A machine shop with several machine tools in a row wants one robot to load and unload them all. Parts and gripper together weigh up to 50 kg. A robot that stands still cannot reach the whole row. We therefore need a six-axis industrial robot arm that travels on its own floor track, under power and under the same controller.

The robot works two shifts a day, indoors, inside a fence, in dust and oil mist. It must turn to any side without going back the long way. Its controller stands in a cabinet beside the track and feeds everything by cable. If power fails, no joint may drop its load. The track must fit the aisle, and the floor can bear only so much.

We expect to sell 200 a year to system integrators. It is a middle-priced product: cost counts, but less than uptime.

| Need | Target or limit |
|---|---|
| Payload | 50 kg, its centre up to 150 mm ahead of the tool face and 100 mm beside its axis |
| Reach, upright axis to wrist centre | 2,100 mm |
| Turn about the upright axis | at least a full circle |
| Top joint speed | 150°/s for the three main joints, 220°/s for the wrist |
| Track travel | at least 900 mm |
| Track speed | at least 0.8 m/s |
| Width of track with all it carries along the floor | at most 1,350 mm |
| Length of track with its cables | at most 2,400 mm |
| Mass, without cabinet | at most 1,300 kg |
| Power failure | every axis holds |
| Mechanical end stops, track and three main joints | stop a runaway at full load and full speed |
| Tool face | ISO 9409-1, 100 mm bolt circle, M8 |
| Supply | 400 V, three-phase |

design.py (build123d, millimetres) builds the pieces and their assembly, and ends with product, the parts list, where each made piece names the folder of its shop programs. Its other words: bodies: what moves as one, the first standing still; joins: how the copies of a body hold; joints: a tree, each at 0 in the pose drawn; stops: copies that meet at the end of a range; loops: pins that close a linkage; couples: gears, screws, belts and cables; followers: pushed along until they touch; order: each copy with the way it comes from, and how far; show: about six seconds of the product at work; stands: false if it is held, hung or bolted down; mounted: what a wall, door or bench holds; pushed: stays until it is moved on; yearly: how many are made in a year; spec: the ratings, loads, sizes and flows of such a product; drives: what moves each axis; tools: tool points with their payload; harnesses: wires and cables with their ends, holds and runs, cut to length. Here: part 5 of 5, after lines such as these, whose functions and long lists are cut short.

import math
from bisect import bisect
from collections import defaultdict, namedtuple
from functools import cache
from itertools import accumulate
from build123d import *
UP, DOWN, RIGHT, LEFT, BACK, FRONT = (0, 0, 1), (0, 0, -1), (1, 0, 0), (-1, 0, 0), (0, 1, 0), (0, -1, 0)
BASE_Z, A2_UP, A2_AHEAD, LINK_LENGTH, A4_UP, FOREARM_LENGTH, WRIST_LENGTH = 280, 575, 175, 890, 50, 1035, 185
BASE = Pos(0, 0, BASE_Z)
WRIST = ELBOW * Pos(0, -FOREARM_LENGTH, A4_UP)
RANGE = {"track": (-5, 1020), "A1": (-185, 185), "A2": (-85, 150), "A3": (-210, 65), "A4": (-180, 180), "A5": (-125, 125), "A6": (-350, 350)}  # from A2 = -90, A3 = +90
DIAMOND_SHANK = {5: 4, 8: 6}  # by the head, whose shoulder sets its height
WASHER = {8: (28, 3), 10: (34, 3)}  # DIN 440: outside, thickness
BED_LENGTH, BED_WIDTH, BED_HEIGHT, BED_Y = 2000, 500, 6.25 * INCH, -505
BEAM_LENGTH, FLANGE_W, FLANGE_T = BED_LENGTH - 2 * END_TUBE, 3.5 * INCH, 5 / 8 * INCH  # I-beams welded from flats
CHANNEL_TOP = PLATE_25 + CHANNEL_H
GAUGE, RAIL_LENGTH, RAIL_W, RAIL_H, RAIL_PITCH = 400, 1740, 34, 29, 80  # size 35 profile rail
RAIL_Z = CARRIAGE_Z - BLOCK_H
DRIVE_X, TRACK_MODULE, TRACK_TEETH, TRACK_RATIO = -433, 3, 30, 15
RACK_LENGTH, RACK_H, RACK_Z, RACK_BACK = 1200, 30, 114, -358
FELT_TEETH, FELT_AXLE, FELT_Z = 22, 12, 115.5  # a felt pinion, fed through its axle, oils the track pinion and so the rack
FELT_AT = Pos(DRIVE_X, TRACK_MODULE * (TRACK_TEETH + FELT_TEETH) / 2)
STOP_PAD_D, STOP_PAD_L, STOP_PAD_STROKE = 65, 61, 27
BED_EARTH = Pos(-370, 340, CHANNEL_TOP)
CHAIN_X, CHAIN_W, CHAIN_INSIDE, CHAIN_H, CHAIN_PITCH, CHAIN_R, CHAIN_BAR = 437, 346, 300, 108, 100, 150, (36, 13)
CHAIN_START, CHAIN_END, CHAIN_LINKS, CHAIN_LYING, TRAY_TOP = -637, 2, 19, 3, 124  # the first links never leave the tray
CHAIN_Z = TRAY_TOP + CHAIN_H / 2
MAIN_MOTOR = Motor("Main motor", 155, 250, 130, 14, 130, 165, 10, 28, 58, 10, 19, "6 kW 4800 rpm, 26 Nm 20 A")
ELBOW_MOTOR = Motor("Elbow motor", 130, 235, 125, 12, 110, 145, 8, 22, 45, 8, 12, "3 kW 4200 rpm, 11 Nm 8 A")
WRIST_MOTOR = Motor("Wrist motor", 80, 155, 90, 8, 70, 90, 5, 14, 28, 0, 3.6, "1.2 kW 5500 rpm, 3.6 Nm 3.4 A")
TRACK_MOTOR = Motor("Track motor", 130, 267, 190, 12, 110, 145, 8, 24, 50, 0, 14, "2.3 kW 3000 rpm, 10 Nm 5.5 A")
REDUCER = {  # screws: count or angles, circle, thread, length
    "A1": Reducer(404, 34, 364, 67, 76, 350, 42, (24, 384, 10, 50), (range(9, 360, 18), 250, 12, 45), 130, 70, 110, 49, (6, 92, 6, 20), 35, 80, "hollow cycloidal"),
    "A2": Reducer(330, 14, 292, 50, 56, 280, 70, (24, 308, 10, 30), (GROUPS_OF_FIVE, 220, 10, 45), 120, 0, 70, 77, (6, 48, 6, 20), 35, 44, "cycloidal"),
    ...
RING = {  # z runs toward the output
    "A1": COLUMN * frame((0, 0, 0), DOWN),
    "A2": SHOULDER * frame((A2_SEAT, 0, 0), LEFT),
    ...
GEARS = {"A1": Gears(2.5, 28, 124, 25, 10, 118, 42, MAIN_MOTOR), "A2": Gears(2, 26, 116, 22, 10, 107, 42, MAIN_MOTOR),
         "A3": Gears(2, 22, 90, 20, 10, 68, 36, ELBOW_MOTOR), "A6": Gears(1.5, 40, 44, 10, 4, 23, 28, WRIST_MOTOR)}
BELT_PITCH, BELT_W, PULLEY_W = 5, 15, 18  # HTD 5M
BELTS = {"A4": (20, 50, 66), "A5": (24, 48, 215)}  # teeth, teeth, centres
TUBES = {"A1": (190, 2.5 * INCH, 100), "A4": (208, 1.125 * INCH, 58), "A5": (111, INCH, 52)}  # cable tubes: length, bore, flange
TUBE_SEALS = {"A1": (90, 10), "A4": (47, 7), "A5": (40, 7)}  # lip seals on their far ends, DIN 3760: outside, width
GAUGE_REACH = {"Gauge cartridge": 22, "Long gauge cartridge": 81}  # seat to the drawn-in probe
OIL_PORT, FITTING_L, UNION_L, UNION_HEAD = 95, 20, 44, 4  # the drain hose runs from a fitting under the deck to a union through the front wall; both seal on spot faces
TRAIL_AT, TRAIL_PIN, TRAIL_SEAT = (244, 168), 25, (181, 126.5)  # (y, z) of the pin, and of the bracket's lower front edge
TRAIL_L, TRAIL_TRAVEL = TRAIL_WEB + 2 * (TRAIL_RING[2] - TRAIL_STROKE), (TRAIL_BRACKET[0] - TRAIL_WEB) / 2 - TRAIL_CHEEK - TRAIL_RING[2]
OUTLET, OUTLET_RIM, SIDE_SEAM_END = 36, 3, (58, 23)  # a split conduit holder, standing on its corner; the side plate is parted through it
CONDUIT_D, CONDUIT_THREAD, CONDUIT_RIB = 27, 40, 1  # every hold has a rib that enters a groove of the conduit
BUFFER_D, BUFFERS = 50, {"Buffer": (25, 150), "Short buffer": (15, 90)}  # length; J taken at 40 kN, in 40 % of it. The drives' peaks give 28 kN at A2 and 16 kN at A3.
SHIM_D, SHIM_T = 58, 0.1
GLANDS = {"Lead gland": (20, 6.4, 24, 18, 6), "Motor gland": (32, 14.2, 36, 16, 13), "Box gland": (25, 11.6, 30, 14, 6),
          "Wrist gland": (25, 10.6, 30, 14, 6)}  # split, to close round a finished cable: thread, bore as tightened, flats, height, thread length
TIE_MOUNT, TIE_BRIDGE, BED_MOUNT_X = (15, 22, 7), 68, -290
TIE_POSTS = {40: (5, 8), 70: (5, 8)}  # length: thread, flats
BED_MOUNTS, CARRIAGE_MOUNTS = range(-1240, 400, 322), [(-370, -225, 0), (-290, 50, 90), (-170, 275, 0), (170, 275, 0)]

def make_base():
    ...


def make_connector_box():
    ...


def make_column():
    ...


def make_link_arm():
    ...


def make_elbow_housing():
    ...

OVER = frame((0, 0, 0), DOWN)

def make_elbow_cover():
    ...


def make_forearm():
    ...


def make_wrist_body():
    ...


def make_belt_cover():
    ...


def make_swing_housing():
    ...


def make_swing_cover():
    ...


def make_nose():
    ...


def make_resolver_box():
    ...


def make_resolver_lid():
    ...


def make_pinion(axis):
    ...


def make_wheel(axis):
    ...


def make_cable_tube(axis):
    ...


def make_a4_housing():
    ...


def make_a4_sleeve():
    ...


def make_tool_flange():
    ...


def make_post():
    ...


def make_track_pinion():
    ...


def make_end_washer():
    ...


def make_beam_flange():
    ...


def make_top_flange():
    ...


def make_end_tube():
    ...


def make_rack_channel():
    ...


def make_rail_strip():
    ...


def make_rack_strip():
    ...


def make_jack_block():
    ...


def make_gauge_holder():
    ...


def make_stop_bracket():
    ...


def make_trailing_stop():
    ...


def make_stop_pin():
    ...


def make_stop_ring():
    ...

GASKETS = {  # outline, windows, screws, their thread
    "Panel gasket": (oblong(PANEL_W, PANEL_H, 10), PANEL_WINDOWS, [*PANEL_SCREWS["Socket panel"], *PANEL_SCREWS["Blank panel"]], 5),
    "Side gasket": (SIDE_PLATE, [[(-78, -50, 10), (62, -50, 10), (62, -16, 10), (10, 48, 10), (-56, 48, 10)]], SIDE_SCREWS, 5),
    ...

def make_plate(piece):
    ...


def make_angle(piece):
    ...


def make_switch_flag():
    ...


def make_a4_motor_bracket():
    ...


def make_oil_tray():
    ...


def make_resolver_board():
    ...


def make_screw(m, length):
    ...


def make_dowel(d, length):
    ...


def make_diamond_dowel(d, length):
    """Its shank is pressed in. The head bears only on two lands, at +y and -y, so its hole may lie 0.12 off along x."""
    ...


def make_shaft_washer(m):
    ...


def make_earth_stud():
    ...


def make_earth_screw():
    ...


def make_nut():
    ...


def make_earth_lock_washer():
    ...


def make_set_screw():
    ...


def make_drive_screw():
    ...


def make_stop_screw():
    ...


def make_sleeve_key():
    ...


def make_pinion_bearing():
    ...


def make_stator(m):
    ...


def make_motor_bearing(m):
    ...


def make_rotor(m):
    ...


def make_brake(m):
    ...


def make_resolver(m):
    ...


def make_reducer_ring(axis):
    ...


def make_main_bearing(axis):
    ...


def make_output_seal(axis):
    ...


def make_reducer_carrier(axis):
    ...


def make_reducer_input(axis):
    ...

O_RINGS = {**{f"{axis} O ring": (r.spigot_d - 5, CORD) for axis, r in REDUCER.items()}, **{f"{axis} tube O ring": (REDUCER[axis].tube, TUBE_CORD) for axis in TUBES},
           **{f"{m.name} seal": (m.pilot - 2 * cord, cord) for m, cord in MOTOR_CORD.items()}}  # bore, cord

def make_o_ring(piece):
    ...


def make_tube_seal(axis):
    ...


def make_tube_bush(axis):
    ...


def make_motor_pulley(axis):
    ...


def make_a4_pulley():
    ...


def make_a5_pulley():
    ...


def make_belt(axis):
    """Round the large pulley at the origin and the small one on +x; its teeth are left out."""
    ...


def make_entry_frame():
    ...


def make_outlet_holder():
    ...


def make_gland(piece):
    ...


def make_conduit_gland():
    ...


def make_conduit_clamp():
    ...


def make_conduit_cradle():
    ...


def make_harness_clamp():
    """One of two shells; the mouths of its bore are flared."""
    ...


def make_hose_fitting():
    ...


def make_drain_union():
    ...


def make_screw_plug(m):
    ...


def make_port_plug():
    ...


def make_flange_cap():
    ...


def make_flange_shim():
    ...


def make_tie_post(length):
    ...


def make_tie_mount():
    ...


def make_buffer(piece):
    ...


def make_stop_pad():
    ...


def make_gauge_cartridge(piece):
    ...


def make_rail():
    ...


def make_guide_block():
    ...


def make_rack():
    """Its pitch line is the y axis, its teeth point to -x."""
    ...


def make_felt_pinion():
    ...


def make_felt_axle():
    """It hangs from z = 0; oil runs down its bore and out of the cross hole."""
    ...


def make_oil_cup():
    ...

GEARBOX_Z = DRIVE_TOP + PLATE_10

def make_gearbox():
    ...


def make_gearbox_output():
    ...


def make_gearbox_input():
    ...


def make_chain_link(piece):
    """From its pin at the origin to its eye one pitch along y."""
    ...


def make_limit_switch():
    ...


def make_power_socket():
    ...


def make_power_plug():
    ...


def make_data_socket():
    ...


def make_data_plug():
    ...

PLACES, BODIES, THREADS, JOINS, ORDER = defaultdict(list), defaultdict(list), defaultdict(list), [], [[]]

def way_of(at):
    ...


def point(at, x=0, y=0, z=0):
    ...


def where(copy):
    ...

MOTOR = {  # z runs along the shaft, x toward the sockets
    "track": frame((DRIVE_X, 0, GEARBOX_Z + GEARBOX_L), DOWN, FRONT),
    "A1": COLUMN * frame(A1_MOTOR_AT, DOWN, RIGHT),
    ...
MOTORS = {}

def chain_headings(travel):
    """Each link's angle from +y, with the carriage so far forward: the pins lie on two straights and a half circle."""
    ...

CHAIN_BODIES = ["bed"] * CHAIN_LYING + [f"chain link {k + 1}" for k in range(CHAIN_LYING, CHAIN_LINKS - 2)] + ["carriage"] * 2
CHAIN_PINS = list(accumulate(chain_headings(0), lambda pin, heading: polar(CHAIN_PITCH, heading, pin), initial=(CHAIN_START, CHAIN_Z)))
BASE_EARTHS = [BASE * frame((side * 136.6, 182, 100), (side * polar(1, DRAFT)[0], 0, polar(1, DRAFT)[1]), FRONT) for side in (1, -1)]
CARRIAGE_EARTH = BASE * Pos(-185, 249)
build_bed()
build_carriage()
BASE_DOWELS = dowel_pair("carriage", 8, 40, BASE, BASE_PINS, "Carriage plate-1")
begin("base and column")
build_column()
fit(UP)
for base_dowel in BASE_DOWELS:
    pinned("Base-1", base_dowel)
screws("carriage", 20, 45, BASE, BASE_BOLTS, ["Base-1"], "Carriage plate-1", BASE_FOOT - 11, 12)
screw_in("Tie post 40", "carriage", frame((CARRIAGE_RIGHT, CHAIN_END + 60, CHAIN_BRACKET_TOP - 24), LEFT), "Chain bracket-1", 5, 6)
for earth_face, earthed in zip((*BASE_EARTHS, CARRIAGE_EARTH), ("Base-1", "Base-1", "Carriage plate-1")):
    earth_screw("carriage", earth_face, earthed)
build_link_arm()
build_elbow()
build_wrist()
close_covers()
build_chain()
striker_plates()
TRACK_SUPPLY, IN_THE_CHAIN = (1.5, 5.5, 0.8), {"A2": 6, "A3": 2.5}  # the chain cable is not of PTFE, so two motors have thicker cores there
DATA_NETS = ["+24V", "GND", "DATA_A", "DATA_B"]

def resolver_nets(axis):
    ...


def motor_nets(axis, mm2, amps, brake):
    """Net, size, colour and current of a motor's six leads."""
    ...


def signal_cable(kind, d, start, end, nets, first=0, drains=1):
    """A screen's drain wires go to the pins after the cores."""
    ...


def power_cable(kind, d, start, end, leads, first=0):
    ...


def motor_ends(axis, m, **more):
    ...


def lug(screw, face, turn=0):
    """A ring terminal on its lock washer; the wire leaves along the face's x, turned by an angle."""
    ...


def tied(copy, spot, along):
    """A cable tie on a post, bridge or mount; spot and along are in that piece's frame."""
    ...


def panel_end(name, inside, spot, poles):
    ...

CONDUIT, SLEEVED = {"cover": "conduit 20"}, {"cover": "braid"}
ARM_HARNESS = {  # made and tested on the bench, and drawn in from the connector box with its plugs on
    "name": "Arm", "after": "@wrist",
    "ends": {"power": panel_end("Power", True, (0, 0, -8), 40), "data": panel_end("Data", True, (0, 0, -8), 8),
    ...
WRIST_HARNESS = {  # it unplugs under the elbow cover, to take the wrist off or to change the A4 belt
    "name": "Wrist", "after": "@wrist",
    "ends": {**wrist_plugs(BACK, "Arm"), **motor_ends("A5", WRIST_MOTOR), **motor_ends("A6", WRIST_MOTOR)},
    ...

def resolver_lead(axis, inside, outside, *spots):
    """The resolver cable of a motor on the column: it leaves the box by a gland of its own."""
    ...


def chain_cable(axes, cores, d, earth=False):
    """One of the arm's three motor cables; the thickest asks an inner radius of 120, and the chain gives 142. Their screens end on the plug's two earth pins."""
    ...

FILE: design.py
TRACK_HARNESS = {
    "name": "Track", "after": "Chain moving end-1",
    "ends": {"cabinet": {"by": "open", "at": (CHAIN_X, CHAIN_START - 40, CHAIN_Z), "out": BACK},
             "power": panel_end("Power", False, (0, 10, 92), 40), "data": panel_end("Data", False, (0, 0, 72), 8), **motor_ends("track", TRACK_MOTOR, exit=FRONT),
             "base": lug("Earth screw-2", BASE_EARTHS[0], 180)},
    "holds": {"fixed end": tied("Chain fixed end-1", (0, CHAIN_PITCH / 2, 0), BACK), "moving end": tied("Chain moving end-1", (0, CHAIN_PITCH / 2, 0), FRONT),
              "bracket": tied("Tie post 40-1", (0, -24, 22), RIGHT),
              **{f"mount {k}": tied(f"Tie mount-{k + len(BED_MOUNTS)}", (0, 0, TIE_MOUNT[2] + 7.5), RIGHT) for k in range(1, len(CARRIAGE_MOUNTS) + 1)}},
    "runs": [["cabinet", 90, "fixed end"], {"via": ["fixed end", (CHAIN_LINKS - 1) * CHAIN_PITCH + 8, "moving end"], "chain": True},
             {"via": ["moving end", 500, (440, -40, 478), (338, -125, 455), (236, -40, 426), "bracket"], **SLEEVED},
             {"via": ["bracket", 740, (246, 480, 420), (155, 575, 428), "power"], **SLEEVED}, ["bracket", 530, (230, 440, 385), (180, 495, 375), "data"], ["bracket", 270, (200, 230, 385), "base"],
             {"via": ["bracket", 295, (240, 165, 395), (243, 215, 345), (215, 265, 303), "mount 4", 341, "mount 3", 325, (-280, 215, 295), "mount 2", 335, (-290, -160, 295), "mount 1"], "cover": "ties"},
             ["mount 1", 300, (-440, -222, 345), (-440, -190, 440), "track power"], ["mount 1", 500, (-436, -220, 345), (-433, -165, 645), "track resolver"]],
    "wires": [["PE", "cabinet.70", "base.1", "16 mm2 green-yellow flex"]],
    "cables": [chain_cable(["A1"], "7x3", 14, earth=True), chain_cable(["A2"], "6x4.2", 14.5), chain_cable(["A3", "A4", "A5", "A6"], "24x0.9", 16),  # hybrid cables, named by their mean core
               signal_cable("4x0.5 screened chain cable, twisted pairs", 6.5, "cabinet", "data", DATA_NETS, 40),
               power_cable("6x1.5 screened chain cable 600 V", 10, "cabinet", "track power", motor_nets("track", *TRACK_SUPPLY), 50),
               signal_cable("8x0.14 screened chain cable, twisted pairs", 6.5, "cabinet", "track resolver", resolver_nets("track"), 60)],
}
SWITCH_HARNESS = {
    "name": "Overtravel switches",
    "ends": {"cabinet": {"by": "open", "at": (BED_MOUNT_X, BED_Y + BEAM_LENGTH / 2, CHANNEL_TOP + 10), "out": FRONT},
             **{name: {"on": copy, "by": "lead", "at": point(where(copy), 0, -18, 4), "out": DOWN} for name, copy in (("rear", "Limit switch-1"), ("front", "Limit switch-2"))}},
    "holds": {f"mount {k}": tied(f"Tie mount-{k}", (0, 0, TIE_MOUNT[2] + 2.5), RIGHT) for k in range(1, len(BED_MOUNTS) + 1)},
    "runs": [["front", 140, "mount 1", *(item for k in range(2, len(BED_MOUNTS) + 1) for item in (BED_MOUNTS.step + 1, f"mount {k}")), 43, "cabinet"], ["rear", 128, f"mount {len(BED_MOUNTS)}"]],
    "cables": [signal_cable("3x0.14 cable", 3.2, "cabinet", name, ["+24V", "GND", f"{name} limit"], 3 * k) for k, name in enumerate(("front", "rear"))],
}
EARTH_LEAD = {
    "name": "Bed earth",
    "ends": {"cabinet": {"by": "open", "at": point(BED_EARTH, 0, 72, 4), "out": FRONT}, "bed": lug("Earth screw-1", BED_EARTH, 90)},
    "runs": [["bed", 63, "cabinet"]], "wires": [["PE", "cabinet.1", "bed.1", "6 mm2 green-yellow"]],
}
CARRIAGE_BOND = {
    "name": "Carriage earth",
    "ends": {"base": lug("Earth screw-3", BASE_EARTHS[1], 180), "carriage": lug("Earth screw-4", CARRIAGE_EARTH)},
    "runs": [["base", 140, "carriage"]], "wires": [["PE", "base.1", "carriage.1", "6 mm2 green-yellow"]],
}
DRAIN_HOSE = {
    "name": "A1 oil drain", "after": "Hose fitting-1",
    "ends": {name: {"on": copy, "by": "fitting", "at": point(where(copy) * mouth), "out": way_of(where(copy) * mouth)}
             for name, copy, mouth in (("deck", "Hose fitting-1", Pos(0, 0, FITTING_L)), ("plug", "Drain union-1", OVER * Pos(0, 0, UNION_L)))},
    "runs": [["deck", 150, "plug"]], "cables": [{"kind": "PU hose 10x8", "d": 10, "from": "deck", "to": "plug"}],
}
HARNESSES = [resolver_lead("A1", 125, 520, (205, -135, 235), (205, -90, 283), (215, 50, 288), (175, 185, 245), (108, 208, 258)),
             resolver_lead("A2", 125, 390, (190, -138, 258), (195, -90, 300), (200, 10, 305), (205, 55, 385)), ARM_HARNESS, WRIST_HARNESS, TRACK_HARNESS, SWITCH_HARNESS, EARTH_LEAD, CARRIAGE_BOND, DRAIN_HOSE]

# ================================================================ pieces
ORANGE, DARK, BED_GREY, LIGHT = "#e6650c paint", "#404042 paint", "#8a8683 paint", "#b4b4b4 paint"
STEEL, IRON, A356, WROUGHT, GEAR_STEEL, TEMPERED = "mild steel S235", "ductile iron", "aluminium A356", "aluminium 6061-T6", "case-hardening steel 16MnCr5", "alloy steel 42CrMo4"
MADE = [  # material, finish, pieces
    (STEEL, BED_GREY, ["Foot", "Beam flange", "Top flange", "Stop backing", "Beam web", "Beam rib", "Side cheek", "End tube", "Tube cap", "Rack channel", "Left gusset", "Right gusset"]),
    (STEEL, "#14961e paint", ["Rail strip"]),
    (STEEL, "#0f9696 paint", ["Rack strip", "Post"]),
    (STEEL, "#96149b paint", ["Drive plate"]),
    (STEEL, "#2a2a2a paint", ["Stop foot", "Stop face", "Stop gusset", "Chain tray", "Tray bracket"]),
    (STEEL, LIGHT, ["Carriage plate", "Striker plate", "Adjusting plate", "Jack block", "Oil tray", "Switch bracket", "Switch flag", "Chain bracket", "Chain gusset"]),
    (STEEL, "#8c8c8c paint", ["Socket panel", "Blank panel", "Side plate", "Side plate corner", "Entry plate"]),
    (TEMPERED, "blackened steel", ["Trailing stop", "Stop pin", "Stop bracket"]),
    (TEMPERED, ORANGE, ["A1 stop"]),
    ("TPU", "black plastic", ["Stop ring"]),
    (STEEL, ORANGE, ["Clamp plate", "Gauge holder"]),
    (STEEL, "zinc steel", ["A4 motor bracket", "A5 motor plate", "End washer"]),
    (IRON, DARK, ["Base"]),
    (IRON, ORANGE, ["Column", "Link arm"]),
    (A356, DARK, ["Connector box", "Resolver box", "Resolver lid"]),
    (A356, ORANGE, ["Elbow housing", "Elbow cover", "Forearm", "Wrist body", "Belt cover", "Swing housing", "Swing cover", "Nose"]),
    (WROUGHT, ORANGE, ["A4 housing"]),
    ("steel C45", "steel", [f"{axis} cable tube" for axis in TUBES]),
    ("steel C45", "blackened steel", ["A4 sleeve", "Tool flange"]),
    (GEAR_STEEL, "blackened steel", ["Track pinion"]),
    (GEAR_STEEL, "steel", [f"{axis} pinion" for axis in GEARS]),
    (TEMPERED, "steel", [f"{axis} wheel" for axis in GEARS]),  # quenched and tempered before the teeth are cut; A2's honed flanks bear 630 MPa at rated torque and full speed, of 750
    ("rubber NBR", "black rubber", list(GASKETS)),
    ("felt", "grey felt", ["Felt ring"]),
    ("FR4", "green plastic", ["Resolver board"]),
]
PIECES = {name: {"folder": name.lower().replace(" ", "_"), "material": material, "finish": finish} for material, finish, names in MADE for name in names}


def buy(piece, name, material, finish, grams):
    PIECES[piece] = {"bought": name, "material": material, "finish": finish, "grams": round(grams, 1)}


for motor in (MAIN_MOTOR, ELBOW_MOTOR, WRIST_MOTOR, TRACK_MOTOR):
    paint = "#1e2020 paint" if motor is TRACK_MOTOR else "#484848 paint"
    for part, finish, share in (("stator", paint, 0.53), ("rotor", "steel", 0.2), ("brake", paint, 0.21), ("resolver", paint, 0.04), ("bearing", "steel", 0.01)):
        buy(f"{motor.name} {part}", f"servo motor {motor.size} mm 400 V {motor.rating} at stall, with 24 V brake, resolver and shaft seal", "steel", finish, 1000 * motor.kg * share)
for axis, unit in REDUCER.items():
    shares = (0.165, 0.758, 0.025, 0.05, 0.002) if unit.kg > 10 else (0.33, 0.59, 0.048, 0.03, 0.002)  # the undrawn gears count with ring and carrier
    for share, (part, material, finish) in zip(shares, (("reducer ring", "steel", "#707074 paint"), ("reducer carrier", "steel", "blackened steel"), ("reducer input", "steel", "steel"),
                                                        ("main bearing", "steel", "steel"), ("output seal", "rubber FKM", "black rubber"))):
        buy(f"{axis} {part}", f"{unit.kind} reducer {unit.flange_d} mm {unit.ratio}:1 with output bearing", material, finish, 1000 * unit.kg * share)
PIECES |= {piece: {"bought": f"ORING {bore:g}x{cord}"} for piece, (bore, cord) in O_RINGS.items()}
for axis, (small, large, _) in BELTS.items():
    buy(f"{axis} motor pulley", f"timing pulley HTD 5M {small} teeth, flanged, bore 14 keyed", "steel", "steel", 5 * small)
    buy(f"{axis} pulley", f"timing pulley HTD 5M {large} teeth, finish-bored", "steel", "steel", 9 * large)
    buy(f"{axis} belt", f"timing belt HTD {315 if axis == 'A4' else 610}-5M-{BELT_W}", "rubber CR", "black rubber", 25)
for piece, (thread, bore, *_) in GLANDS.items():
    buy(piece, f"split cable gland M{thread}x1.5 for {bore:.0f} mm", "PA6", "black plastic", thread / 2)
for axis, (outside, width) in TUBE_SEALS.items():
    buy(f"{axis} tube seal", f"shaft seal {REDUCER[axis].tube}x{outside}x{width}", "rubber FKM", "black rubber", outside * width / 26)
    buy(f"{axis} tube bush", f"push-in cable bush for hole {TUBES[axis][1]:.1f}", "PA6", "black plastic", TUBES[axis][1] / 14)
for piece, reach in GAUGE_REACH.items():
    buy(piece, f"mastering gauge cartridge M8, probe {reach} long with 6 of stroke", "steel", "blackened steel", 12 + reach / 5)
for thread, (outside, _) in WASHER.items():
    buy(f"Shaft washer M{thread}", f"washer DIN 440 for M{thread}", "steel", "steel", outside / 2)
POWER_CONNECTOR = "heavy-duty connector size 16B, modular, 500 V: 8 poles of 40 A and 32 of 16 A, brakes in a module of their own"
for piece, name, material, finish, grams in [
    ("Rail", "profile rail linear guide size 35", "steel", "blackened steel", 11000), ("Guide block", "profile rail linear guide size 35", "steel", "#4a504a paint", 1500),
    ("Rack", "rack module 3 x 1200, straight teeth, hardened and ground", "steel", "blackened steel", 8300),
    ("Gearbox", "planetary gearbox size 115, two stages, 15:1", "steel", "#dcd8dc paint", 5000), ("Gearbox output", "planetary gearbox size 115, two stages, 15:1", "steel", "steel", 3000),
    ("Gearbox input", "planetary gearbox size 115, two stages, 15:1", "steel", "steel", 600),
    *((piece, "energy chain 80 x 300, radius 150", "PA6-GF30", "black plastic", 650) for piece in ("Chain link", "Chain fixed end", "Chain moving end")),
    ("Limit switch", "inductive proximity switch 24 V, sensing 5 mm off its end, with lead", "PBT-GF30", "grey plastic", 30),
    ("Power socket", POWER_CONNECTOR, "aluminium", "#55585a paint", 220), ("Power plug", POWER_CONNECTOR, "aluminium", "#55585a paint", 380),
    ("Data socket", "heavy-duty connector size 3A, 8 poles", "aluminium", "#55585a paint", 50), ("Data plug", "heavy-duty connector size 3A, 8 poles", "aluminium", "#55585a paint", 80),
    ("Conduit gland", f"split conduit gland M{CONDUIT_THREAD}x1.5 for corrugated conduit {CONDUIT_D}", "PA6", "#c8c8c8 plastic", 30),
    *((piece, f"two-shell ribbed clamp for corrugated conduit {CONDUIT_D}, with M5 inserts", "PP", "black plastic", grams) for piece, grams in (("Conduit clamp", 36), ("Conduit cradle", 28))),
    ("Hose fitting", "push-in fitting M16x1.5 with seal, for hose 10", "brass", "brass", 38), ("Drain union", "push-in bulkhead union M20x1.5 with seal, for hose 10, female M12x1.5", "brass", "brass", 90),
    ("Harness clamp", "shell of a pipe clamp DIN 3015-1 group 2, bore 15", "PP", "black plastic", 12),
    ("Entry frame", "split cable entry frame 112 x 56 with seal and grommet for 16 mm", "PA6", "black plastic", 90), ("Outlet holder", f"split conduit holder for corrugated conduit {CONDUIT_D} and a square cut-out of {OUTLET}", "PA6", "black plastic", 18),
    ("Felt pinion", "felt lubricating pinion module 3, 22 teeth", "felt", "grey felt", 35), ("Felt axle", "axle 12 with M10 stud and feed bore for a felt pinion", "steel", "zinc steel", 45),
    ("Oil cup", "wick-feed oil cup M10", "steel", "zinc steel", 25), ("Pinion bearing", "deep-groove ball bearing 6209, open", "steel", "steel", 410),
    ("Sleeve key", "parallel key DIN 6885 A 6x6x14", "steel", "steel", 4), ("Port plug", "taper plug DIN 906 M8x1", "steel", "zinc steel", 2), ("Flange cap", "push-in cover cap 44", "HDPE", "#505052 plastic", 2),
    ("Flange shim", f"diamond-coated friction shim {SHIM_D} x {SHIM_T}, with six holes 9 on a circle of 30", "steel", "steel", 1.8),
    *((piece, f"stop buffer {BUFFER_D} x {length}, 95 Shore A, with M8 stud, {joules} J", "TPU", "#e6650c plastic", 20 + 2.3 * length) for piece, (length, joules) in BUFFERS.items()),
    ("Stop pad", f"profile buffer {STOP_PAD_D} x {STOP_PAD_L} with M12 screw, 220 J in a stroke of {STOP_PAD_STROKE}", "TPE", "black plastic", 130), ("Earth lock washer", "serrated lock washer DIN 6798 A 6.4", "steel", "zinc steel", 0.3),
    ("Tie mount", "cable tie mount for M4", "PA6", "black plastic", 2),
    *((f"Screw plug M{thread}", f"screw plug M{thread}x1.5 x 8 with seal", "steel", "zinc steel", thread) for thread in (12, 16)),
    *((f"Tie post {length}", f"hexagon spacer M{m} x {length}", "steel", "zinc steel", 0.007 * flats ** 2 * length) for length, (m, flats) in TIE_POSTS.items()),
]:
    buy(piece, name, material, finish, grams)
PIECES |= {"Set screw": {"bought": "ISO4026 M4x6"}, "Drive screw": {"bought": "ISO4026 M5x8"}, "Stop screw": {"bought": "ISO4026 M8x16"}, "Lock nut": {"bought": "ISO4032 M6"},
           "Earth stud": {"bought": "ISO4762 M6x20"}, "Earth screw": {"bought": "ISO4762 M6x10"}, "Earth nut": {"bought": "ISO4032 M6"}}
PIECES |= {piece: {"bought": f"ISO4762 {piece[6:]}"} for piece in PLACES if piece.startswith("Screw M")}
PIECES |= {piece: {"bought": f"ISO2338 {piece[6:]}"} for piece in PLACES if piece.startswith("Dowel")}
for across_pin, pin_length in ((5, 12), (8, 20), (8, 40)):
    buy(f"Diamond dowel {across_pin}x{pin_length}", f"diamond locating pin {across_pin} x {pin_length}, hardened, head g6, shank {DIAMOND_SHANK[across_pin]} m6", "steel", "steel", 0.0033 * across_pin ** 2 * pin_length)
for piece, threads in THREADS.items():
    PIECES[piece]["threads"] = threads


# ================================================================ motion
def hinge(name, on, moves, at, axis=None, **more):
    return {"name": name, "type": "hinge", "on": on, "moves": moves, "at": point(at), "axis": axis or way_of(at), **more}


ARM = {"A1": ("carriage", "column", DOWN), "A2": ("column", "link arm", RIGHT), "A3": ("link arm", "elbow", RIGHT),
       "A4": ("elbow", "forearm", BACK), "A5": ("forearm", "swing", RIGHT), "A6": ("swing", "flange", BACK)}
CARRIED_BY = {"A1": "column", "A2": "column", "A3": "elbow", "A4": "elbow", "A5": "forearm", "A6": "swing"}  # the link that holds the motor
RATINGS = {"track": (2600, 5200, 940), "A1": (1900, 4700, 180), "A2": (3100, 5400, 175), "A3": (1180, 2400, 175), "A4": (255, 520, 250), "A5": (250, 500, 250), "A6": (140, 300, 360)}  # rated, peak, speed
# Rated is at most the stall torque x both stages x 0.8 (0.7 for strain wave gears); peak is what the reducer allows.
# At full speed the motors of A1 to A6 run at 4650, 4550, 3940, 3750, 4170 and 5280 rpm, and none makes more than 370 V.
JOINTS = [{"name": "track", "type": "slide", "on": "bed", "moves": "carriage", "at": (0, 0, RAIL_Z + RAIL_H), "axis": FRONT, "range": RANGE["track"]},
          hinge("track pinion", "carriage", "track pinion", Pos(DRIVE_X, 0, GEARBOX_Z), UP), hinge("track rotor", "carriage", "track rotor", MOTOR["track"], UP),
          hinge("felt pinion", "carriage", "felt pinion", FELT_AT * Pos(0, 0, FELT_Z + RACK_H / 2)),
          {"name": "trailing stop", "type": "slide", "on": "carriage", "moves": "trailing stop", "at": point(BASE, 0, *TRAIL_AT), "axis": RIGHT, "range": (-TRAIL_TRAVEL, TRAIL_TRAVEL)}]
COUPLES = [{"follows": "track pinion", "drive": "track", "ratio": 360 / (math.pi * TRACK_MODULE * TRACK_TEETH), "between": ["Track pinion-1", "Rack-1"]},
           {"follows": "felt pinion", "drive": "track pinion", "ratio": -TRACK_TEETH / FELT_TEETH, "between": ["Felt pinion-1", "Track pinion-1"]},
           {"follows": "track rotor", "drive": "track pinion", "ratio": TRACK_RATIO, "between": ["Gearbox input-1", "Gearbox output-1"], "unit": True}]
for axis, (on, moves, way) in ARM.items():
    JOINTS += [hinge(axis, on, moves, RING[axis] * Pos(0, 0, REDUCER[axis].body_l / 2), way, range=RANGE[axis]),
               hinge(f"{axis} input", CARRIED_BY[axis], f"{axis} input", RING[axis] * Pos(0, 0, -REDUCER[axis].spigot_l), way), hinge(f"{axis} rotor", CARRIED_BY[axis], f"{axis} rotor", MOTOR[axis], way)]
    sense, turning = (1, "ring") if CARRIED_BY[axis] == moves else (-1, "carrier")
    COUPLES.append({"follows": f"{axis} input", "drive": axis, "ratio": sense * REDUCER[axis].ratio, "between": [f"{axis} reducer input-1", f"{axis} reducer {turning}-1"], "unit": True})
    stage = {"ratio": -GEARS[axis].wheel / GEARS[axis].pinion, "between": [f"{axis} pinion-1", f"{axis} wheel-1"]} if axis in GEARS else {"between": [f"{axis} motor pulley-1", f"{axis} pulley-1"], "belt": f"{axis} belt-1"}
    COUPLES.append({"follows": f"{axis} rotor", "drive": f"{axis} input", **stage})


def chain_bends(travel):
    headings = chain_headings(travel)
    return {f"chain pin {k}": headings[k] - headings[k - 1] for k in range(CHAIN_LYING + 1, CHAIN_LINKS - 1)}


CHAIN_FOLD, CHAIN_PLAY, CHAIN_DRAWN = 2 * math.degrees(math.asin(CHAIN_PITCH / 2 / CHAIN_R)), 2, chain_bends(0)
CHAIN_FREE = ("chain pin 10", "chain pin 16")
JOINTS += [hinge(name, CHAIN_BODIES[k], CHAIN_BODIES[k - 1], Pos(CHAIN_X, *CHAIN_PINS[k]), LEFT, range=(-bend - CHAIN_PLAY, CHAIN_FOLD + CHAIN_PLAY - bend), limp=True)
           for k, (name, bend) in enumerate(CHAIN_DRAWN.items(), CHAIN_LYING + 1)]


def travelling(start, end, pose, goal, steps=12):
    """The carriage runs from start to end with the chain rolling after it, while the arm goes from one pose to the next."""
    moves = []
    for k in range(1, steps + 1):
        travel = start + (end - start) * k / steps
        chain = {name: round(bend - CHAIN_DRAWN[name], 3) for name, bend in chain_bends(travel).items() if name not in CHAIN_FREE}
        moves.append({"move": {"track": travel, **{axis: pose[axis] + (goal[axis] - pose[axis]) * k / steps for axis in ARM}, **chain}, "seconds": 0.12, "steady": True})
    return moves


HOME, PICK, CARRY, SET_DOWN = (dict(zip(ARM, pose)) for pose in ((0, 0, 0, 0, 0, 0), (60, 40, 5, 0, 45, 90), (60, 10, -10, 0, 90, 90), (-55, 30, 0, 90, -60, -120)))
SHOW = [{"move": PICK, "seconds": 1.5}, {"move": CARRY, "seconds": 0.8}, *travelling(0, 600, CARRY, SET_DOWN), {"move": {"A6": 240}, "seconds": 1}, *travelling(600, 0, SET_DOWN | {"A6": 240}, HOME)]


def copies(piece, shape):
    return [at * shape for at in PLACES[piece]]


if __name__ == "__main__":
    assembly = Compound(children=[
        *copies("Foot", make_plate("Foot")),  # Foot
        *copies("Beam flange", make_beam_flange()),  # Beam flange
        *copies("Top flange", make_top_flange()),  # Top flange
        *copies("Beam web", make_plate("Beam web")),  # Beam web
        *copies("Beam rib", make_plate("Beam rib")),  # Beam rib
        *copies("Side cheek", make_plate("Side cheek")),  # Side cheek
        *copies("Rail strip", make_rail_strip()),  # Rail strip
        *copies("End tube", make_end_tube()),  # End tube
        *copies("Stop backing", make_plate("Stop backing")),  # Stop backing
        *copies("Tube cap", make_plate("Tube cap")),  # Tube cap
        *copies("Rack channel", make_rack_channel()),  # Rack channel
        *copies("Left gusset", make_plate("Left gusset")),  # Left gusset
        *copies("Right gusset", make_plate("Right gusset")),  # Right gusset
        *copies("Rack strip", make_rack_strip()),  # Rack strip
        *copies("Rail", make_rail()),  # Rail
        *copies("Guide block", make_guide_block()),  # Guide block
        *copies("Oil tray", make_oil_tray()),  # Oil tray
        *copies("Rack", make_rack()),  # Rack
        *copies("Tie mount", make_tie_mount()),  # Tie mount
        *copies("Chain tray", make_angle("Chain tray")),  # Chain tray
        *copies("Tray bracket", make_angle("Tray bracket")),  # Tray bracket
        *copies("Switch bracket", make_angle("Switch bracket")),  # Switch bracket
        *copies("Limit switch", make_limit_switch()),  # Limit switch
        *copies("Stop foot", make_plate("Stop foot")),  # Stop foot
        *copies("Stop face", make_plate("Stop face")),  # Stop face
        *copies("Stop gusset", make_plate("Stop gusset")),  # Stop gusset
        *copies("Stop pad", make_stop_pad()),  # Stop pad
        *copies("Earth lock washer", make_earth_lock_washer()),  # Earth lock washer
        *copies("Earth screw", make_earth_screw()),  # Earth screw
        *copies("Carriage plate", make_plate("Carriage plate")),  # Carriage plate
        *copies("Striker plate", make_plate("Striker plate")),  # Striker plate
        *copies("Drive plate", make_plate("Drive plate")),  # Drive plate
        *copies("Gearbox", make_gearbox()),  # Gearbox
        *copies("Gearbox output", make_gearbox_output()),  # Gearbox output
        *copies("Gearbox input", make_gearbox_input()),  # Gearbox input
        *copies("Adjusting plate", make_plate("Adjusting plate")),  # Adjusting plate
        *copies("Track pinion", make_track_pinion()),  # Track pinion
        *copies("Felt ring", make_plate("Felt ring")),  # Felt ring
        *copies("End washer", make_end_washer()),  # End washer
        *copies("Jack block", make_jack_block()),  # Jack block
        *copies("Lock nut", make_nut()),  # Lock nut
        *copies("Felt pinion", make_felt_pinion()),  # Felt pinion
        *copies("Felt axle", make_felt_axle()),  # Felt axle
        *copies("Oil cup", make_oil_cup()),  # Oil cup
        *copies("Post", make_post()),  # Post
        *copies("Switch flag", make_switch_flag()),  # Switch flag
        *copies("Track motor stator", make_stator(TRACK_MOTOR)),  # Track motor stator
        *copies("Track motor rotor", make_rotor(TRACK_MOTOR)),  # Track motor rotor
        *copies("Track motor brake", make_brake(TRACK_MOTOR)),  # Track motor brake
        *copies("Track motor resolver", make_resolver(TRACK_MOTOR)),  # Track motor resolver
        *copies("Track motor bearing", make_motor_bearing(TRACK_MOTOR)),  # Track motor bearing
        *copies("Screw plug M12", make_screw_plug(12)),  # Screw plug M12
        *copies("Chain bracket", make_angle("Chain bracket")),  # Chain bracket
        *copies("Chain gusset", make_plate("Chain gusset")),  # Chain gusset
        *copies("Column", make_column()),  # Column
        *copies("A1 reducer ring", make_reducer_ring("A1")),  # A1 reducer ring
        *copies("A1 main bearing", make_main_bearing("A1")),  # A1 main bearing
        *copies("A1 output seal", make_output_seal("A1")),  # A1 output seal
        *copies("A1 reducer carrier", make_reducer_carrier("A1")),  # A1 reducer carrier
        *copies("A1 reducer input", make_reducer_input("A1")),  # A1 reducer input
        *copies("A1 O ring", make_o_ring("A1 O ring")),  # A1 O ring
        *copies("A1 tube O ring", make_o_ring("A1 tube O ring")),  # A1 tube O ring
        *copies("A1 cable tube", make_cable_tube("A1")),  # A1 cable tube
        *copies("A1 tube seal", make_tube_seal("A1")),  # A1 tube seal
        *copies("A1 tube bush", make_tube_bush("A1")),  # A1 tube bush
        *copies("A1 wheel", make_wheel("A1")),  # A1 wheel
        *copies("A1 stop", make_plate("A1 stop")),  # A1 stop
        *copies("Base", make_base()),  # Base
        *copies("Stop bracket", make_stop_bracket()),  # Stop bracket
        *copies("Trailing stop", make_trailing_stop()),  # Trailing stop
        *copies("Stop ring", make_stop_ring()),  # Stop ring
        *copies("Stop screw", make_stop_screw()),  # Stop screw
        *copies("Stop pin", make_stop_pin()),  # Stop pin
        *copies("Gauge holder", make_gauge_holder()),  # Gauge holder
        *copies("Screw plug M16", make_screw_plug(16)),  # Screw plug M16
        *copies("Hose fitting", make_hose_fitting()),  # Hose fitting
        *copies("Drain union", make_drain_union()),  # Drain union
        *copies("Connector box", make_connector_box()),  # Connector box
        *copies("Entry frame", make_entry_frame()),  # Entry frame
        *copies("Panel gasket", make_plate("Panel gasket")),  # Panel gasket
        *copies("Socket panel", make_plate("Socket panel")),  # Socket panel
        *copies("Power socket", make_power_socket()),  # Power socket
        *copies("Power plug", make_power_plug()),  # Power plug
        *copies("Data socket", make_data_socket()),  # Data socket
        *copies("Data plug", make_data_plug()),  # Data plug
        *copies("Earth stud", make_earth_stud()),  # Earth stud
        *copies("Earth nut", make_nut()),  # Earth nut
        *copies("A2 reducer ring", make_reducer_ring("A2")),  # A2 reducer ring
        *copies("A2 main bearing", make_main_bearing("A2")),  # A2 main bearing
        *copies("A2 output seal", make_output_seal("A2")),  # A2 output seal
        *copies("A2 reducer carrier", make_reducer_carrier("A2")),  # A2 reducer carrier
        *copies("A2 reducer input", make_reducer_input("A2")),  # A2 reducer input
        *copies("A2 O ring", make_o_ring("A2 O ring")),  # A2 O ring
        *copies("A2 wheel", make_wheel("A2")),  # A2 wheel
        *copies("Main motor seal", make_o_ring("Main motor seal")),  # Main motor seal
        *copies("Main motor stator", make_stator(MAIN_MOTOR)),  # Main motor stator
        *copies("Main motor rotor", make_rotor(MAIN_MOTOR)),  # Main motor rotor
        *copies("Main motor brake", make_brake(MAIN_MOTOR)),  # Main motor brake
        *copies("Main motor resolver", make_resolver(MAIN_MOTOR)),  # Main motor resolver
        *copies("Main motor bearing", make_motor_bearing(MAIN_MOTOR)),  # Main motor bearing
        *copies("A2 pinion", make_pinion("A2")),  # A2 pinion
        *copies("Pinion bearing", make_pinion_bearing()),  # Pinion bearing
        *copies("Shaft washer M10", make_shaft_washer(10)),  # Shaft washer M10
        *copies("A1 pinion", make_pinion("A1")),  # A1 pinion
        *copies("Resolver box", make_resolver_box()),  # Resolver box
        *copies("Harness clamp", make_harness_clamp()),  # Harness clamp
        *copies("Box gland", make_gland("Box gland")),  # Box gland
        *copies("Lead gland", make_gland("Lead gland")),  # Lead gland
        *copies("Motor gland", make_gland("Motor gland")),  # Motor gland
        *copies("Resolver board", make_resolver_board()),  # Resolver board
        *copies("Tie post 40", make_tie_post(40)),  # Tie post 40
        *copies("Link arm", make_link_arm()),  # Link arm
        *copies("Buffer", make_buffer("Buffer")),  # Buffer
        *copies("Short buffer", make_buffer("Short buffer")),  # Short buffer
        *copies("Conduit cradle", make_conduit_cradle()),  # Conduit cradle
        *copies("Conduit clamp", make_conduit_clamp()),  # Conduit clamp
        *copies("Clamp plate", make_plate("Clamp plate")),  # Clamp plate
        *copies("Elbow housing", make_elbow_housing()),  # Elbow housing
        *copies("A3 reducer ring", make_reducer_ring("A3")),  # A3 reducer ring
        *copies("A3 main bearing", make_main_bearing("A3")),  # A3 main bearing
        *copies("A3 output seal", make_output_seal("A3")),  # A3 output seal
        *copies("A3 reducer carrier", make_reducer_carrier("A3")),  # A3 reducer carrier
        *copies("A3 reducer input", make_reducer_input("A3")),  # A3 reducer input
        *copies("A3 O ring", make_o_ring("A3 O ring")),  # A3 O ring
        *copies("A3 wheel", make_wheel("A3")),  # A3 wheel
        *copies("A4 housing", make_a4_housing()),  # A4 housing
        *copies("A4 reducer ring", make_reducer_ring("A4")),  # A4 reducer ring
        *copies("A4 main bearing", make_main_bearing("A4")),  # A4 main bearing
        *copies("A4 output seal", make_output_seal("A4")),  # A4 output seal
        *copies("A4 reducer carrier", make_reducer_carrier("A4")),  # A4 reducer carrier
        *copies("A4 reducer input", make_reducer_input("A4")),  # A4 reducer input
        *copies("A4 O ring", make_o_ring("A4 O ring")),  # A4 O ring
        *copies("A4 tube O ring", make_o_ring("A4 tube O ring")),  # A4 tube O ring
        *copies("A4 cable tube", make_cable_tube("A4")),  # A4 cable tube
        *copies("A4 tube seal", make_tube_seal("A4")),  # A4 tube seal
        *copies("A4 tube bush", make_tube_bush("A4")),  # A4 tube bush
        *copies("A4 sleeve", make_a4_sleeve()),  # A4 sleeve
        *copies("Port plug", make_port_plug()),  # Port plug
        *copies("Sleeve key", make_sleeve_key()),  # Sleeve key
        *copies("A4 pulley", make_a4_pulley()),  # A4 pulley
        *copies("Drive screw", make_drive_screw()),  # Drive screw
        *copies("Wrist motor stator", make_stator(WRIST_MOTOR)),  # Wrist motor stator
        *copies("Wrist motor rotor", make_rotor(WRIST_MOTOR)),  # Wrist motor rotor
        *copies("Wrist motor brake", make_brake(WRIST_MOTOR)),  # Wrist motor brake
        *copies("Wrist motor resolver", make_resolver(WRIST_MOTOR)),  # Wrist motor resolver
        *copies("Wrist motor bearing", make_motor_bearing(WRIST_MOTOR)),  # Wrist motor bearing
        *copies("A4 motor bracket", make_a4_motor_bracket()),  # A4 motor bracket
        *copies("A4 motor pulley", make_motor_pulley("A4")),  # A4 motor pulley
        *copies("Set screw", make_set_screw()),  # Set screw
        *copies("A4 belt", make_belt("A4")),  # A4 belt
        *copies("Elbow motor seal", make_o_ring("Elbow motor seal")),  # Elbow motor seal
        *copies("Elbow motor stator", make_stator(ELBOW_MOTOR)),  # Elbow motor stator
        *copies("Elbow motor rotor", make_rotor(ELBOW_MOTOR)),  # Elbow motor rotor
        *copies("Elbow motor brake", make_brake(ELBOW_MOTOR)),  # Elbow motor brake
        *copies("Elbow motor resolver", make_resolver(ELBOW_MOTOR)),  # Elbow motor resolver
        *copies("Elbow motor bearing", make_motor_bearing(ELBOW_MOTOR)),  # Elbow motor bearing
        *copies("A3 pinion", make_pinion("A3")),  # A3 pinion
        *copies("Shaft washer M8", make_shaft_washer(8)),  # Shaft washer M8
        *copies("Tie post 70", make_tie_post(70)),  # Tie post 70
        *copies("Entry gasket", make_plate("Entry gasket")),  # Entry gasket
        *copies("Entry plate", make_plate("Entry plate")),  # Entry plate
        *copies("Conduit gland", make_conduit_gland()),  # Conduit gland
        *copies("Gauge cartridge", make_gauge_cartridge("Gauge cartridge")),  # Gauge cartridge
        *copies("Long gauge cartridge", make_gauge_cartridge("Long gauge cartridge")),  # Long gauge cartridge
        *copies("Forearm", make_forearm()),  # Forearm
        *copies("Wrist body", make_wrist_body()),  # Wrist body
        *copies("Wrist gland", make_gland("Wrist gland")),  # Wrist gland
        *copies("A5 reducer ring", make_reducer_ring("A5")),  # A5 reducer ring
        *copies("A5 main bearing", make_main_bearing("A5")),  # A5 main bearing
        *copies("A5 output seal", make_output_seal("A5")),  # A5 output seal
        *copies("A5 reducer carrier", make_reducer_carrier("A5")),  # A5 reducer carrier

        *copies("A5 reducer input", make_reducer_input("A5")),  # A5 reducer input
        *copies("A5 O ring", make_o_ring("A5 O ring")),  # A5 O ring
        *copies("A5 tube O ring", make_o_ring("A5 tube O ring")),  # A5 tube O ring
        *copies("A5 cable tube", make_cable_tube("A5")),  # A5 cable tube
        *copies("A5 tube seal", make_tube_seal("A5")),  # A5 tube seal
        *copies("A5 tube bush", make_tube_bush("A5")),  # A5 tube bush
        *copies("A5 pulley", make_a5_pulley()),  # A5 pulley
        *copies("A5 motor plate", make_plate("A5 motor plate")),  # A5 motor plate
        *copies("A5 motor pulley", make_motor_pulley("A5")),  # A5 motor pulley
        *copies("A5 belt", make_belt("A5")),  # A5 belt
        *copies("Swing housing", make_swing_housing()),  # Swing housing
        *copies("Nose", make_nose()),  # Nose
        *copies("Wrist motor seal", make_o_ring("Wrist motor seal")),  # Wrist motor seal
        *copies("A6 pinion", make_pinion("A6")),  # A6 pinion
        *copies("A6 reducer ring", make_reducer_ring("A6")),  # A6 reducer ring
        *copies("A6 main bearing", make_main_bearing("A6")),  # A6 main bearing
        *copies("A6 output seal", make_output_seal("A6")),  # A6 output seal
        *copies("A6 reducer carrier", make_reducer_carrier("A6")),  # A6 reducer carrier
        *copies("A6 reducer input", make_reducer_input("A6")),  # A6 reducer input
        *copies("A6 O ring", make_o_ring("A6 O ring")),  # A6 O ring
        *copies("Flange shim", make_flange_shim()),  # Flange shim
        *copies("Tool flange", make_tool_flange()),  # Tool flange
        *copies("Flange cap", make_flange_cap()),  # Flange cap
        *copies("A6 wheel", make_wheel("A6")),  # A6 wheel
        *copies("Blank panel", make_plate("Blank panel")),  # Blank panel
        *copies("Side gasket", make_plate("Side gasket")),  # Side gasket
        *copies("Side plate", make_plate("Side plate")),  # Side plate
        *copies("Side plate corner", make_plate("Side plate corner")),  # Side plate corner
        *copies("Outlet holder", make_outlet_holder()),  # Outlet holder
        *copies("Resolver gasket", make_plate("Resolver gasket")),  # Resolver gasket
        *copies("Resolver lid", make_resolver_lid()),  # Resolver lid
        *copies("Elbow gasket", make_plate("Elbow gasket")),  # Elbow gasket
        *copies("Elbow cover", make_elbow_cover()),  # Elbow cover
        *copies("Belt gasket", make_plate("Belt gasket")),  # Belt gasket
        *copies("Belt cover", make_belt_cover()),  # Belt cover
        *copies("Swing gasket", make_plate("Swing gasket")),  # Swing gasket
        *copies("Swing cover", make_swing_cover()),  # Swing cover
        *copies("Chain fixed end", make_chain_link("Chain fixed end")),  # Chain fixed end
        *copies("Chain link", make_chain_link("Chain link")),  # Chain link
        *copies("Chain moving end", make_chain_link("Chain moving end")),  # Chain moving end
        *copies("Dowel 5x12", make_dowel(5, 12)),  # Dowel 5x12
        *copies("Dowel 8x40", make_dowel(8, 40)),  # Dowel 8x40
        *copies("Diamond dowel 5x12", make_diamond_dowel(5, 12)),  # Diamond dowel 5x12
        *copies("Diamond dowel 8x20", make_diamond_dowel(8, 20)),  # Diamond dowel 8x20
        *copies("Diamond dowel 8x40", make_diamond_dowel(8, 40)),  # Diamond dowel 8x40
        *copies("Screw M3x8", make_screw(3, 8)),  # Screw M3x8
        *copies("Screw M3x10", make_screw(3, 10)),  # Screw M3x10
        *copies("Screw M4x8", make_screw(4, 8)),  # Screw M4x8
        *copies("Screw M4x10", make_screw(4, 10)),  # Screw M4x10
        *copies("Screw M4x12", make_screw(4, 12)),  # Screw M4x12
        *copies("Screw M4x20", make_screw(4, 20)),  # Screw M4x20
        *copies("Screw M4x25", make_screw(4, 25)),  # Screw M4x25
        *copies("Screw M4x45", make_screw(4, 45)),  # Screw M4x45
        *copies("Screw M5x12", make_screw(5, 12)),  # Screw M5x12
        *copies("Screw M5x14", make_screw(5, 14)),  # Screw M5x14
        *copies("Screw M5x16", make_screw(5, 16)),  # Screw M5x16
        *copies("Screw M5x18", make_screw(5, 18)),  # Screw M5x18
        *copies("Screw M5x25", make_screw(5, 25)),  # Screw M5x25
        *copies("Screw M5x30", make_screw(5, 30)),  # Screw M5x30
        *copies("Screw M5x50", make_screw(5, 50)),  # Screw M5x50
        *copies("Screw M6x12", make_screw(6, 12)),  # Screw M6x12
        *copies("Screw M6x16", make_screw(6, 16)),  # Screw M6x16
        *copies("Screw M6x20", make_screw(6, 20)),  # Screw M6x20
        *copies("Screw M6x25", make_screw(6, 25)),  # Screw M6x25
        *copies("Screw M6x30", make_screw(6, 30)),  # Screw M6x30
        *copies("Screw M6x40", make_screw(6, 40)),  # Screw M6x40
        *copies("Screw M6x45", make_screw(6, 45)),  # Screw M6x45
        *copies("Screw M8x16", make_screw(8, 16)),  # Screw M8x16
        *copies("Screw M8x20", make_screw(8, 20)),  # Screw M8x20
        *copies("Screw M8x25", make_screw(8, 25)),  # Screw M8x25
        *copies("Screw M8x30", make_screw(8, 30)),  # Screw M8x30
        *copies("Screw M8x35", make_screw(8, 35)),  # Screw M8x35
        *copies("Screw M8x40", make_screw(8, 40)),  # Screw M8x40
        *copies("Screw M10x20", make_screw(10, 20)),  # Screw M10x20
        *copies("Screw M10x25", make_screw(10, 25)),  # Screw M10x25
        *copies("Screw M10x30", make_screw(10, 30)),  # Screw M10x30
        *copies("Screw M10x40", make_screw(10, 40)),  # Screw M10x40
        *copies("Screw M10x45", make_screw(10, 45)),  # Screw M10x45
        *copies("Screw M10x50", make_screw(10, 50)),  # Screw M10x50
        *copies("Screw M10x65", make_screw(10, 65)),  # Screw M10x65
        *copies("Screw M12x25", make_screw(12, 25)),  # Screw M12x25
        *copies("Screw M12x45", make_screw(12, 45)),  # Screw M12x45
        *copies("Screw M20x45", make_screw(20, 45)),  # Screw M20x45
    ])

product = {
    "name": "Six-axis industrial robot, 50 kg, on a floor track",
    "yearly": 200,
    "pieces": PIECES,
    "bodies": BODIES,
    "joins": JOINS,
    "joints": JOINTS,
    "loops": [{"between": CHAIN_BODIES[CHAIN_LYING - 1:CHAIN_LYING + 1], "at": (CHAIN_X, *CHAIN_PINS[CHAIN_LYING]), "axis": RIGHT}],
    "couples": COUPLES,
    "stops": [{"joint": "trailing stop", "at": side * TRAIL_TRAVEL, "between": [f"Stop ring-{k}", "Stop bracket-1"]} for k, side in enumerate((1, -1), 1)],
    "followers": [{"joint": "trailing stop", "between": ["Trailing stop-1", "A1 stop-1"], "pushed": True}],
    "drives": [{"joint": axis, "by": MOTORS[axis][:2], "rated": rated, "peak": peak, "speed": speed, "brake": True} for axis, (rated, peak, speed) in RATINGS.items()],
    "tools": [{"on": "Tool flange-1", "at": point(WRIST, y=-WRIST_LENGTH), "payload_kg": 50}],
    "harnesses": HARNESSES,
    "order": ORDER[0],
    "show": SHOW,
    "stands": False,
    "mounted": ["Foot-1", "Foot-2", "Foot-3"],
    "spec": {"grams": 1050000, "volts": 400, "mates": [["Tool flange-1", "PCD 100"]]},
}
